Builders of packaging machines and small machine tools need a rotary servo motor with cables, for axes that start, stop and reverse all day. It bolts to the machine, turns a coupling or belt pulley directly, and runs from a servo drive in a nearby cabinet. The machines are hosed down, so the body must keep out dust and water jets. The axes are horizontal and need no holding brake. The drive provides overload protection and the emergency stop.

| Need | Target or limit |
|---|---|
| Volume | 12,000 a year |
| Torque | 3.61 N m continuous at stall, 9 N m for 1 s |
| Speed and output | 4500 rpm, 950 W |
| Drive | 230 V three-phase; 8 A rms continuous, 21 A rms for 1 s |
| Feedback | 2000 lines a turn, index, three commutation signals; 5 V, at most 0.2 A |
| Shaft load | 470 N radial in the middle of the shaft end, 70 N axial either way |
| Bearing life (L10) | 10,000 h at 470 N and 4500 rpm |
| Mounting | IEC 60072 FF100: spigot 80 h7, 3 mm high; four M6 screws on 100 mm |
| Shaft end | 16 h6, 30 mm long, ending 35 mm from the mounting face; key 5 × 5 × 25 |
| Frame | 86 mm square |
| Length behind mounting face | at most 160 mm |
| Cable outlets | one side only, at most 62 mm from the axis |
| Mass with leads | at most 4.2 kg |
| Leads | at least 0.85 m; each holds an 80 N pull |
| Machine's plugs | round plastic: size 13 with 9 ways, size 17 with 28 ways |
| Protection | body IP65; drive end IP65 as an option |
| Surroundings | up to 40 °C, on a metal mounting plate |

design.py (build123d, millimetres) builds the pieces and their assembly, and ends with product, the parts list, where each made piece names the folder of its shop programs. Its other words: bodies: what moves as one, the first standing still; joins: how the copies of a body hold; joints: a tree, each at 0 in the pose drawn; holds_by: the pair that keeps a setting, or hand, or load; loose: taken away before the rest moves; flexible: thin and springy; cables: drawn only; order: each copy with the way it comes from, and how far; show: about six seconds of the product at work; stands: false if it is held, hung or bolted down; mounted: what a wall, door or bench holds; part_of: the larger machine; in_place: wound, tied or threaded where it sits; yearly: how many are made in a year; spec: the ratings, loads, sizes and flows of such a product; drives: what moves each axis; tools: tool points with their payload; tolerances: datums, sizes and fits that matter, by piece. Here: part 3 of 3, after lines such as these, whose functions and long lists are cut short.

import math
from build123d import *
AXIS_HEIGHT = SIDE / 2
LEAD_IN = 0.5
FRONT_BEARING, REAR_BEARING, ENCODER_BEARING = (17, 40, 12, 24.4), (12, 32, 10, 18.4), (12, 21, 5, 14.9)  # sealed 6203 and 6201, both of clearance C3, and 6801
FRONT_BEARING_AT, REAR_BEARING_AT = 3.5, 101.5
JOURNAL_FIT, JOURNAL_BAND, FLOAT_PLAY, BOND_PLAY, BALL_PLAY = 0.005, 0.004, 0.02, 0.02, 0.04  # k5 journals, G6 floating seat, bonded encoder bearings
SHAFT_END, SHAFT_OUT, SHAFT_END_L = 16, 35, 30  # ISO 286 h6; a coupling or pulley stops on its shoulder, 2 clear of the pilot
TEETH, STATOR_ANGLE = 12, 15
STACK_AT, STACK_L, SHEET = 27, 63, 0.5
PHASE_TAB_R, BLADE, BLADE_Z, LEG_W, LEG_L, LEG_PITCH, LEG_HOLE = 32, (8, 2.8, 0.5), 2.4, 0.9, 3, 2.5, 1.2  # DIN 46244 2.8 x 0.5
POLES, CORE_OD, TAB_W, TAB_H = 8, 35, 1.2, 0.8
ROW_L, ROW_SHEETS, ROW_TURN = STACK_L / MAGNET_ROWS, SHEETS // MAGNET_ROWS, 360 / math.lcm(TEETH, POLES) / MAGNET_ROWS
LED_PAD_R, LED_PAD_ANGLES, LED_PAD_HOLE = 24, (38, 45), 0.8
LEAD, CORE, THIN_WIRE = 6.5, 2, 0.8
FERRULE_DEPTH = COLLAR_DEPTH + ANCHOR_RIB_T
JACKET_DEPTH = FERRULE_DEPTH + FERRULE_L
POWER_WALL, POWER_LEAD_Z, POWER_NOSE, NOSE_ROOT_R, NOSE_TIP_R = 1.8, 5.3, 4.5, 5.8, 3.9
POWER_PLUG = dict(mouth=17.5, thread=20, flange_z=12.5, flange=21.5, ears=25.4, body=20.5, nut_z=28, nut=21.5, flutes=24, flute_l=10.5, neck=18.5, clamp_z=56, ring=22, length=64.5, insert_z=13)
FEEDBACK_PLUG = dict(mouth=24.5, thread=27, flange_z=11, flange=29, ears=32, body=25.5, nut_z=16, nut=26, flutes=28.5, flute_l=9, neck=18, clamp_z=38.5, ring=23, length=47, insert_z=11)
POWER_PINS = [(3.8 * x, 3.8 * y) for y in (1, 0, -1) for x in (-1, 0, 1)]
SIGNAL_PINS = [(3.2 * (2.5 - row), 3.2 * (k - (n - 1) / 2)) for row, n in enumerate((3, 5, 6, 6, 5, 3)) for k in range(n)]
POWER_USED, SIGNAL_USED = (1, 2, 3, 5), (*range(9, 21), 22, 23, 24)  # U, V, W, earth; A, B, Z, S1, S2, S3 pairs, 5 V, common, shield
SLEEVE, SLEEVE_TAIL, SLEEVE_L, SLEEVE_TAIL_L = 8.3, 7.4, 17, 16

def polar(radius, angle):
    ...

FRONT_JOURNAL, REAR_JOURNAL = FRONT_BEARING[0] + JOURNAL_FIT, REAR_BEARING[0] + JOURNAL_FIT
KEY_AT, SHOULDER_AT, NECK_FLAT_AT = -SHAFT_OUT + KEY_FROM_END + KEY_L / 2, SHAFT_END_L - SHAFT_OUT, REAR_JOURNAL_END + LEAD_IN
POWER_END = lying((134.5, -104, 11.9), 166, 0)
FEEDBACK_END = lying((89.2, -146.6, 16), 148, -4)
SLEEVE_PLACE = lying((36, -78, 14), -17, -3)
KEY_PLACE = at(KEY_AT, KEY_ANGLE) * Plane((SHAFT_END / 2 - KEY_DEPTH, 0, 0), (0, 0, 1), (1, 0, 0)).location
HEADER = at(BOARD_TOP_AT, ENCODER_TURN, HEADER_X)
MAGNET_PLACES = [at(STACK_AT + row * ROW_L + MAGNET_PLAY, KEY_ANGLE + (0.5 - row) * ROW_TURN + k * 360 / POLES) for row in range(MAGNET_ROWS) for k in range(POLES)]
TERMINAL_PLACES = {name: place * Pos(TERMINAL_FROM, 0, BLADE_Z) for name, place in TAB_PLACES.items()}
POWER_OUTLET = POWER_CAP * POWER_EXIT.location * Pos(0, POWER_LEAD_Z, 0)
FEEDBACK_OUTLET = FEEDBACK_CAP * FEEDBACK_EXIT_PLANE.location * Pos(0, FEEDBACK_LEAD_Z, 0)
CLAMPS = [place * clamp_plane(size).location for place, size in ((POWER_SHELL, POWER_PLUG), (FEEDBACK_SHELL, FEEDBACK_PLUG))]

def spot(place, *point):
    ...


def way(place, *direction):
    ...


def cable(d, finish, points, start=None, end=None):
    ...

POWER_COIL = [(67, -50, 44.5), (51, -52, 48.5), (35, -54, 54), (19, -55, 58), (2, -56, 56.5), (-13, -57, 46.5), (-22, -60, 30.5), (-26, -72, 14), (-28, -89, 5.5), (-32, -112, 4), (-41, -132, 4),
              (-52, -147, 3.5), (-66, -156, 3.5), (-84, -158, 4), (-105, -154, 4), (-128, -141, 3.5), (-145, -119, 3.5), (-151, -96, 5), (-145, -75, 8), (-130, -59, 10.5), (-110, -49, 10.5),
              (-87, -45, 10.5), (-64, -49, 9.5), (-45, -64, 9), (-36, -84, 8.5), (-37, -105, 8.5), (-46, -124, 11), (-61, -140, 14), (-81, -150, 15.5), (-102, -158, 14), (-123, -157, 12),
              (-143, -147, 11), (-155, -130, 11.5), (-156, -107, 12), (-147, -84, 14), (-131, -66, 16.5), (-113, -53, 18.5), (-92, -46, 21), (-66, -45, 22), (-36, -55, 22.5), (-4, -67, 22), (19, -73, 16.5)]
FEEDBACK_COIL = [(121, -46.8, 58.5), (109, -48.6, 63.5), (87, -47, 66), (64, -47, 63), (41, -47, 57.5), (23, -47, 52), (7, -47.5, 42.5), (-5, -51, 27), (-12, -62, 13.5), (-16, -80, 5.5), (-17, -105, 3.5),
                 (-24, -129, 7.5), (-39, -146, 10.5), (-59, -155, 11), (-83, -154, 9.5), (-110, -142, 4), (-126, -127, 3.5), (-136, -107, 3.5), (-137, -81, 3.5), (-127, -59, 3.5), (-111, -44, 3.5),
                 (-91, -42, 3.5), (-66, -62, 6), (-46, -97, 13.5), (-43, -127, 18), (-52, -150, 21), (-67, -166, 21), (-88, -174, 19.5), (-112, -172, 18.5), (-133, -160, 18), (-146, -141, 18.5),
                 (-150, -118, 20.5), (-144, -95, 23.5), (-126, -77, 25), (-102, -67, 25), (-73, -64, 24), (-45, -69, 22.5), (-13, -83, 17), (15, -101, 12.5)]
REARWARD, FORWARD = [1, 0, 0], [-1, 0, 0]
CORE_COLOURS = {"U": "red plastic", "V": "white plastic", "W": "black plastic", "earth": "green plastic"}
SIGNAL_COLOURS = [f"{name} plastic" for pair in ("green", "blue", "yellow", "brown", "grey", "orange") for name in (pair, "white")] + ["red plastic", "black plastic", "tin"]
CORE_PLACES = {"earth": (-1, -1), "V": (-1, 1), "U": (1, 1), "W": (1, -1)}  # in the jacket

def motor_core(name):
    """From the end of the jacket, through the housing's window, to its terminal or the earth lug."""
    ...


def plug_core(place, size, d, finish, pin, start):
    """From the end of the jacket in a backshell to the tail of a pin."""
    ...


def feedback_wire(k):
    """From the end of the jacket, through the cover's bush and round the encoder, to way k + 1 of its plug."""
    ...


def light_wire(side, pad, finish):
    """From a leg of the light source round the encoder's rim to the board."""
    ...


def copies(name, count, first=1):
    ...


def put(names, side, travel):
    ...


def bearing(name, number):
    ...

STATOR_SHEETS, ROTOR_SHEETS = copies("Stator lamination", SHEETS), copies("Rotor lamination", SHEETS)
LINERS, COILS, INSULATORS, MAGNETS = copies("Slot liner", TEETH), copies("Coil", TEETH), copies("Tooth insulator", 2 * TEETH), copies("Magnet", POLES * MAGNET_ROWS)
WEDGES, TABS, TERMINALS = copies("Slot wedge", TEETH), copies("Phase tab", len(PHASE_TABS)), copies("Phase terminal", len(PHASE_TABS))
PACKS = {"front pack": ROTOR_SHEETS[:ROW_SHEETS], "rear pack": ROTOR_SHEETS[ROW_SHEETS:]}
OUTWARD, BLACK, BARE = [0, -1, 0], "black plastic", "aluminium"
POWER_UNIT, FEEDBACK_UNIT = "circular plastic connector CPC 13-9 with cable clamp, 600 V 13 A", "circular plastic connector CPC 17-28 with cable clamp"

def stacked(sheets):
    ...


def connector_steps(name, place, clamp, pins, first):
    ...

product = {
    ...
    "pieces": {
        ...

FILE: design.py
        "Shaft protector": {"folder": "shaft_protector", "material": "LDPE", "finish": "#d9d7c6 plastic", "flexible": True},
        "Rating label": {"folder": "label", "material": "PET", "finish": "#b4b6ba plastic"},
        "Approval label": {"folder": "label", "material": "PET", "finish": "white plastic"},
        "Warning label": {"folder": "warning_label", "material": "PET", "finish": "#ece4cc plastic"},
        "Coil": {"bought": "enamelled copper winding wire 0.45 grade 2, class H, 100 turns", "material": "copper", "finish": "copper", "grams": 23.5},
        "Slot liner": {"bought": "aramid slot insulation paper 0.2", "material": "aramid paper", "finish": "#efe6c8 plastic", "grams": 0.6},
        "Slot wedge": {"bought": "pultruded glass-polyester slot wedge, T section 3.2 x 9, class F, cut 67 long", "material": "glass fibre polyester", "finish": "#b9c79a plastic", "grams": 1.7},
        "Phase tab": {"bought": "right-angle board tab 2.8 x 0.5 DIN 46244, 2 legs", "material": "brass", "finish": "tin", "grams": 0.15},
        "Phase terminal": {"bought": "insulated crimp receptacle 2.8 x 0.5 DIN 46247, 1.5 mm2, 14 A, 130 C", "material": "brass in PA66", "finish": "red plastic", "grams": 0.5},
        "Magnet": {"bought": "sintered NdFeB arc magnet N42SH, 42 x 35 x 31.3, nickel plated", "material": "neodymium", "finish": "nickel", "grams": 11.2},
        "Magnet band": {"bought": "resin-impregnated glass banding tape 0.2", "material": "glass fibre tape", "finish": "#c9b86a plastic", "grams": 3},
        **bearing("Front bearing", 6203), **bearing("Rear bearing", 6201),  # both 2RS C3
        **bearing("Encoder bearing", 6801),
        "Wave washer": {"bought": "wave spring washer for bearing 6201, 31.6 x 26.4 x 0.4, free height 3, 50 N at 1.6", "material": "spring steel", "finish": "bright steel", "grams": 0.74, "flexible": True},
        "Encoder wave washer": {"bought": "wave spring washer for bearing 6801, 20.6 x 18.2 x 0.2, free height 2, 10 N at 1", "material": "spring steel", "finish": "bright steel", "grams": 0.12, "flexible": True},
        "Shaft circlip": {"bought": "shaft circlip DIN 471 17 x 1, groove 16.2 x 1.1", "material": "spring steel", "finish": "blackened spring steel", "grams": 0.83},
        "Hub circlip": {"bought": "shaft circlip DIN 471 12 x 1, groove 11.5 x 1.1", "material": "spring steel", "finish": "blackened spring steel", "grams": 0.5},
        "Key": {"bought": "parallel key DIN6885 A 5 x 5 x 25, steel C45", "material": "steel C45", "finish": "bright steel", "grams": 4.7},
        "Frame O-ring": {"bought": "ORING 74x1.5"},
        "Cover O-ring": {"bought": "ORING 72x1.5"},
        "Body screw": {"bought": "ISO4762 M5x16", "finish": "blackened steel"},
        "Retainer screw": {"bought": "ISO7380 M3x8"},
        "Centre screw": {"bought": "ISO4762 M4x12"},
        "Cover screw": {"bought": "ISO7045 M2.5x10"},
        "Cap screw": {"bought": "ISO7045 M2.5x8"},
        "Cap sleeve": {"bought": "flanged compression limiter for M2.5, 4 x 2.7 x 3.9, flange 5.6 x 0.5", "material": "brass", "finish": "nickel", "grams": 0.3},
        "Lead ferrule": {"bought": "cable crimp ferrule for a 6.5 lead, 8 x 6 x 4 as crimped", "material": "brass", "finish": "tin", "grams": 0.75},
        "Board dowel": {"bought": "ISO2338 2.5x10"},
        "Stator pin": {"bought": "slotted spring pin ISO 8752 1.5 x 20", "material": "spring steel", "finish": "blackened spring steel", "grams": 0.18},
        "Earth washer": {"bought": "DIN137 M3"},
        "Mount screw": {"bought": "ISO7045 M2.5x6"},
        "Board screw": {"bought": "ISO7045 M2x8"},
        "Earth screw": {"bought": "ISO7045 M3x6"},
        "Earth lug": {"bought": "bare crimp ring terminal M3, 0.5-1.5 mm2", "material": "copper, tinned", "finish": "tin", "grams": 0.42},
        "Code disc": {"bought": "chrome on glass code disc 42 x 12.1 x 1 with a flat in its bore, 2000 lines, index and 8-pole tracks", "material": "glass", "finish": "clear", "grams": 3.2},
        "Light source": {"bought": "infrared LED 850 nm 20 mA, 125 C, TO-46 with collimating lens", "material": "steel", "finish": "gold", "grams": 0.4},
        "Encoder header": {"bought": "Molex Pico-Clasp 202396-1507 header, 15 ways, 105 C", "material": "PA6", "finish": "white plastic", "grams": 0.5},
        "Encoder plug": {"bought": "Molex Pico-Clasp 501330-1500 keyed and latching plug, 15 ways, 105 C", "material": "PBT", "finish": "white plastic", "grams": 0.3},
        "Power receptacle": {"bought": POWER_UNIT, "material": "PA6-GF30 V0", "finish": BLACK, "grams": 6.5},
        "Power backshell": {"bought": POWER_UNIT, "material": "PA6-GF30 V0", "finish": BLACK, "grams": 6},
        "Feedback receptacle": {"bought": FEEDBACK_UNIT, "material": "PA6-GF30 V0", "finish": BLACK, "grams": 7.5},
        "Feedback backshell": {"bought": FEEDBACK_UNIT, "material": "PA6-GF30 V0", "finish": BLACK, "grams": 6.5},
        "Clamp saddle": {"bought": "CPC cable clamp insert for a 6.5 lead", "material": "PA6-GF30 V0", "finish": BLACK, "grams": 0.6},
        "Clamp screw": {"bought": "TAPPING 2.9x9.5"},
        "Power pin": {"bought": "crimp snap-in pin contact size 16, 13 A", "material": "brass", "finish": "gold", "grams": 0.3},
        "Signal pin": {"bought": "crimp snap-in pin contact size 20", "material": "brass", "finish": "gold", "grams": 0.1},
        "Lead sleeve": {"bought": "heat-shrink sleeve 9.5, 33 long", "material": "polyolefin", "finish": "black rubber", "grams": 0.6},
    },
    "bodies": {
        "frame": ["Housing-1"],
        "rotor": ["Shaft-1", "Key-1", *copies("Balance ring", 2), *ROTOR_SHEETS, *MAGNETS, "Magnet band-1", "Front bearing inner ring-1", "Rear bearing inner ring-1", "Shaft circlip-1",
                  "Encoder hub-1", *copies("Encoder bearing inner ring", 2), "Hub circlip-1", "Code disc-1", "Centre screw-1"],
        "protector": ["Shaft protector-1"],
    },
    "joins": [
        *[[a, b, "glue"] for stack in (STATOR_SHEETS, *PACKS.values()) for a, b in zip(stack, stack[1:])],  # the strip comes with bonding varnish, which is baked in a stacking jig
        *[[sheet, "Housing-1", "press"] for sheet in STATOR_SHEETS],  # shrunk in at 200 C
        ["Stator pin-1", "Housing-1", "press"],
        *[[liner, STATOR_SHEETS[0], "glue"] for liner in LINERS],  # impregnating varnish holds liners, insulators and posts all along
        *[[part, STATOR_SHEETS[0 if k < TEETH else -1], "glue"] for k, part in enumerate(INSULATORS)],
        *[[COILS[k % TEETH], part, "tie"] for k, part in enumerate(INSULATORS)],
        *[[wedge, liner, "glue"] for wedge, liner in zip(WEDGES, LINERS)],
        *[[part, "Phase ring-1", "solder"] for part in (*COILS, *TABS)],
        *[[terminal, tab, "press"] for terminal, tab in zip(TERMINALS, TABS)],
        *[[part, "Phase ring-1", "glue"] for part in INSULATORS[TEETH:]],
        *[[part, "Shaft-1", "press"] for part in (*ROTOR_SHEETS, *copies("Balance ring", 2), "Key-1", "Front bearing inner ring-1", "Rear bearing inner ring-1")],
        *[[part, ROTOR_SHEETS[k // POLES * ROW_SHEETS + 1], "glue"] for k, part in enumerate(MAGNETS)],  # each is glued to all sheets of its row
        *[["Magnet band-1", part, "glue"] for part in MAGNETS],
        ["Shaft circlip-1", "Shaft-1", "snap"], ["Hub circlip-1", "Encoder hub-1", "snap"],
        *[[ring, "Encoder hub-1", "glue"] for ring in copies("Encoder bearing inner ring", 2)],
        *[[ring, "Encoder body-1", "glue"] for ring in copies("Encoder bearing outer ring", 2)],
        *[[dowel, "Encoder body-1", "press"] for dowel in copies("Board dowel", 2)],
        ["Code disc-1", "Encoder hub-1", "glue"], ["Light source-1", "Encoder body-1", "glue"],
        ["Encoder header-1", "Encoder board-1", "solder"], ["Encoder plug-1", "Encoder header-1", "press"],
        *[[label, "Housing-1", "glue"] for label in ("Rating label-1", "Rating label-2", "Approval label-1")], ["Warning label-1", "Encoder cover-1", "glue"],
        *[[pin, "Power receptacle-1", "snap"] for pin in copies("Power pin", len(POWER_USED))],
        *[[pin, "Feedback receptacle-1", "snap"] for pin in copies("Signal pin", len(SIGNAL_USED))],
    ],
    "joints": [
        {"name": "shaft", "type": "hinge", "on": "frame", "moves": "rotor", "at": [0, 0, AXIS_HEIGHT], "axis": REARWARD},
        {"name": "protector", "type": "slide", "on": "rotor", "moves": "protector", "at": [-SHAFT_OUT, 0, AXIS_HEIGHT], "axis": FORWARD, "range": [0, 45], "loose": True,
         "holds_by": ["Shaft protector-1", "Shaft-1"]},  # pulled off by hand and put aside before the motor runs
    ],
    "drives": [{"joint": "shaft", "by": ["Coil-1", "Magnet-1"], "rated": 3.61, "peak": 9, "speed": 4500 * 6, "brake": False}],
    "tools": [{"on": "Shaft-1", "at": [KEY_AT, 0, AXIS_HEIGHT], "payload_kg": 48}],  # radial load in the middle of the shaft end
    # Rails. Motor: three phases of 230 V from the drive, 7.1 A rms at stall and 21 A rms for a second, by power pins 1, 2, 3 and cores U, V, W
    # (1.25 mm2) to three tabs on the phase ring and its twelve coils; pin 5 and the earth core go to the lug on the rear bracket.
    # Encoder: 5 V, 0.2 A at most from the drive by feedback pins 22 and 23 to the encoder board, which feeds the light source by two wires.
    # Its two line drivers send A, B, Z on pins 9 to 14 and S1, S2, S3 on pins 15 to 20; pin 24 is the shield.
    # At stall in air of 40 C the encoder reaches about 95 C; its plug bears 105 C and its chips 125 C.
    # There is no brake, fan, fuse or stop button: the drive is fused, limits the current and cuts the power.
    "cables": [
        cable(LEAD, "black rubber", [*[spot(POWER_OUTLET, 0, 0, z) for z in (-JACKET_DEPTH, 0, POWER_NOSE)], *POWER_COIL,
                                     *[spot(SLEEVE_PLACE, 0, 0, z) for z in (0, SLEEVE_L, SLEEVE_L + SLEEVE_TAIL_L)],
                                     *[spot(POWER_END, 0, 0, z) for z in (POWER_PLUG["length"], POWER_PLUG["clamp_z"] - 2)]], FORWARD, way(POWER_END, 0, 0, -1)),
        cable(LEAD, "black rubber", [*[spot(FEEDBACK_OUTLET, 0, 0, z) for z in (-JACKET_DEPTH, -FERRULE_DEPTH, LEAD_IN)], *FEEDBACK_COIL,
                                     *[spot(FEEDBACK_END, 0, 0, z) for z in (FEEDBACK_PLUG["length"] + 5, FEEDBACK_PLUG["clamp_z"] - 2)]], way(FEEDBACK_OUTLET, 0, 0, 1), way(FEEDBACK_END, 0, 0, -1)),
        *[motor_core(name) for name in CORE_COLOURS],
        *[plug_core(POWER_END, POWER_PLUG, CORE, CORE_COLOURS[name], POWER_PINS[k - 1], CORE_PLACES[name]) for name, k in zip(CORE_COLOURS, POWER_USED)],
        *[plug_core(FEEDBACK_END, FEEDBACK_PLUG, THIN_WIRE, colour, SIGNAL_PINS[k - 1], [v / 4 for v in SIGNAL_PINS[k - 1]]) for colour, k in zip(SIGNAL_COLOURS, SIGNAL_USED)],
        *[feedback_wire(k) for k in range(len(SIGNAL_USED))],
        light_wire(-1, LED_PAD_ANGLES[0], "red plastic"), light_wire(1, LED_PAD_ANGLES[1], "white plastic"),
    ],
    "order": [
        {"put": ["Housing-1"]},
        {"group": "stator", "steps": [
            *stacked(STATOR_SHEETS), put(LINERS, REARWARD, STACK_L + 10), put(INSULATORS[:TEETH], FORWARD, 15), put(INSULATORS[TEETH:], REARWARD, 15),
            {"put": COILS, "in_place": "wound"}, put(WEDGES, REARWARD, STACK_L + 20),
            {"group": "ring", "steps": [{"put": ["Phase ring-1"]}, put(TABS, REARWARD, 10)]}, put("@ring", REARWARD, 10)]},

        put("@stator", REARWARD, 100), put("Stator pin-1", FORWARD, 30),  # the stator slides in along a rod in the pin's hole, which the pin then replaces
        # Each lead comes as a tested harness, with its grommet and ferrule on it; its terminals or plug pass the bush.
        put("Power grommet-1", OUTWARD, 15), put("Lead ferrule-1", OUTWARD, 15),
        *[{"put": [name], "path": [way(place, BLADE[0], 0, 0), [30, 0, 0]]} for name, place in zip(TERMINALS, TERMINAL_PLACES.values())],
        put("Power cap-1", OUTWARD, 15), put(copies("Cap sleeve", 2), OUTWARD, 15), put(copies("Cap screw", 2), OUTWARD, 20),
        {"group": "front end", "steps": [
            {"put": ["Front flange-1"]}, put("Frame O-ring-1", REARWARD, 10), put(["Front bearing inner ring-1", "Front bearing outer ring-1"], REARWARD, 20),
            put("Bearing retainer-1", REARWARD, 10), put(copies("Retainer screw", 3), REARWARD, 15)]},
        *[{"group": name, "steps": stacked(sheets)} for name, sheets in PACKS.items()],
        {"group": "rotor", "steps": [
            {"put": ["Shaft-1"]}, put("Balance ring-1", REARWARD, 110), *[put(f"@{name}", REARWARD, 110) for name in PACKS], put("Balance ring-2", REARWARD, 45),
            *[put(name, way(place, *polar(1, 180 / POLES), 0), 10) for name, place in zip(MAGNETS, MAGNET_PLACES)], {"put": ["Magnet band-1"], "in_place": "wound"},
            put(["Rear bearing inner ring-1", "Rear bearing outer ring-1"], REARWARD, 30), put("@front end", FORWARD, 60), put("Shaft circlip-1", FORWARD, 45)]},
        put("@rotor", FORWARD, 125),
        put(copies("Body screw", 4), FORWARD, 25),
        {"group": "rear end", "steps": [{"put": ["Rear bracket-1"]}, put(["Frame O-ring-2", "Wave washer-1"], FORWARD, 15), put("Cover O-ring-1", REARWARD, 10)]},
        put("@rear end", REARWARD, 30),  # the earth core is drawn through its web as it goes on
        put(copies("Body screw", 4, 5), REARWARD, 30),
        put("Earth lug-1", REARWARD, 15), put("Earth washer-1", REARWARD, 15), put("Earth screw-1", REARWARD, 20),
        {"group": "encoder", "steps": [
            {"put": ["Encoder body-1"]}, put(copies("Board dowel", 2), REARWARD, 10), put("Light source-1", FORWARD, 15),
            {"group": "spindle", "steps": [
                {"put": ["Encoder hub-1"]}, put(["Encoder bearing inner ring-2", "Encoder bearing outer ring-2"], FORWARD, 20), put("Encoder wave washer-1", FORWARD, 15),
                put(["Encoder bearing inner ring-1", "Encoder bearing outer ring-1"], FORWARD, 15), put("Hub circlip-1", FORWARD, 10)]},
            put("@spindle", FORWARD, 20), put("Spring mount-1", FORWARD, 10), put(copies("Mount screw", 2), FORWARD, 10),
            put("Code disc-1", REARWARD, 5), put("Dust ring-1", REARWARD, 10),
            {"group": "board", "steps": [{"put": ["Encoder board-1"]}, put("Encoder header-1", REARWARD, 5)]}, put("@board", REARWARD, 5), put(copies("Board screw", 3), REARWARD, 15)]},
        put("@encoder", REARWARD, 20), put("Centre screw-1", REARWARD, 25),
        put(copies("Mount screw", 2, 3), REARWARD, 30),  # tightened once S1 is trimmed to the back EMF
        put("Encoder plug-1", way(HEADER, -1, 0, 0), 15),
        put("Encoder cover-1", REARWARD, 25), put(copies("Cover screw", 4), REARWARD, 30),
        put("Feedback grommet-1", OUTWARD, 10), put("Lead ferrule-2", OUTWARD, 15), put("Feedback cap-1", OUTWARD, 15), put(copies("Cap sleeve", 2, 3), OUTWARD, 15), put(copies("Cap screw", 2, 3), OUTWARD, 20),
        put("Lead sleeve-1", [0, 0, 1], 20),  # sleeve and connectors are threaded onto their leads
        {"group": "power connector", "steps": connector_steps("Power", POWER_END, CLAMPS[0], copies("Power pin", len(POWER_USED)), 1)}, put("@power connector", [0, 0, 1], 30),
        {"group": "feedback connector", "steps": connector_steps("Feedback", FEEDBACK_END, CLAMPS[1], copies("Signal pin", len(SIGNAL_USED)), 2)}, put("@feedback connector", [0, 0, 1], 30),
        put("Key-1", way(KEY_PLACE, 0, 0, 1), 10),
        put(["Rating label-1", "Rating label-2", "Approval label-1"], OUTWARD, 10), put("Warning label-1", REARWARD, 10), put("Shaft protector-1", FORWARD, 35),
    ],
    "show": [{"move": {"protector": 45}, "seconds": 0.8}, {"move": {"shaft": 90}, "seconds": 0.6}, {"move": {"shaft": 180}, "seconds": 0.6},
             {"move": {"shaft": 1260}, "seconds": 2.4, "steady": True}, {"move": {"shaft": 720}, "seconds": 1.6}],
    "tolerances": {"Shaft": {"features": [{"at": [0, d / 2, z + ring[2] / 2], "size": [-JOURNAL_BAND, JOURNAL_BAND]}  # k5
                                          for d, z, ring in ((FRONT_JOURNAL, FRONT_BEARING_AT, FRONT_BEARING), (REAR_JOURNAL, REAR_BEARING_AT, REAR_BEARING))]}},
    "stands": False,
    "mounted": ["Front flange-1"],
    # The mass is with both leads. IP65 is the body's, and the drive end's once the optional seal is in its seat; the connectors are open.
    "spec": {"grams": 3720, "volts": 230, "watts": 950, "ip": 65, "mates": [["Front flange-1", "PCD 100"]], "loads": [{"joint": "shaft", "newton_metres": 9}]},
}
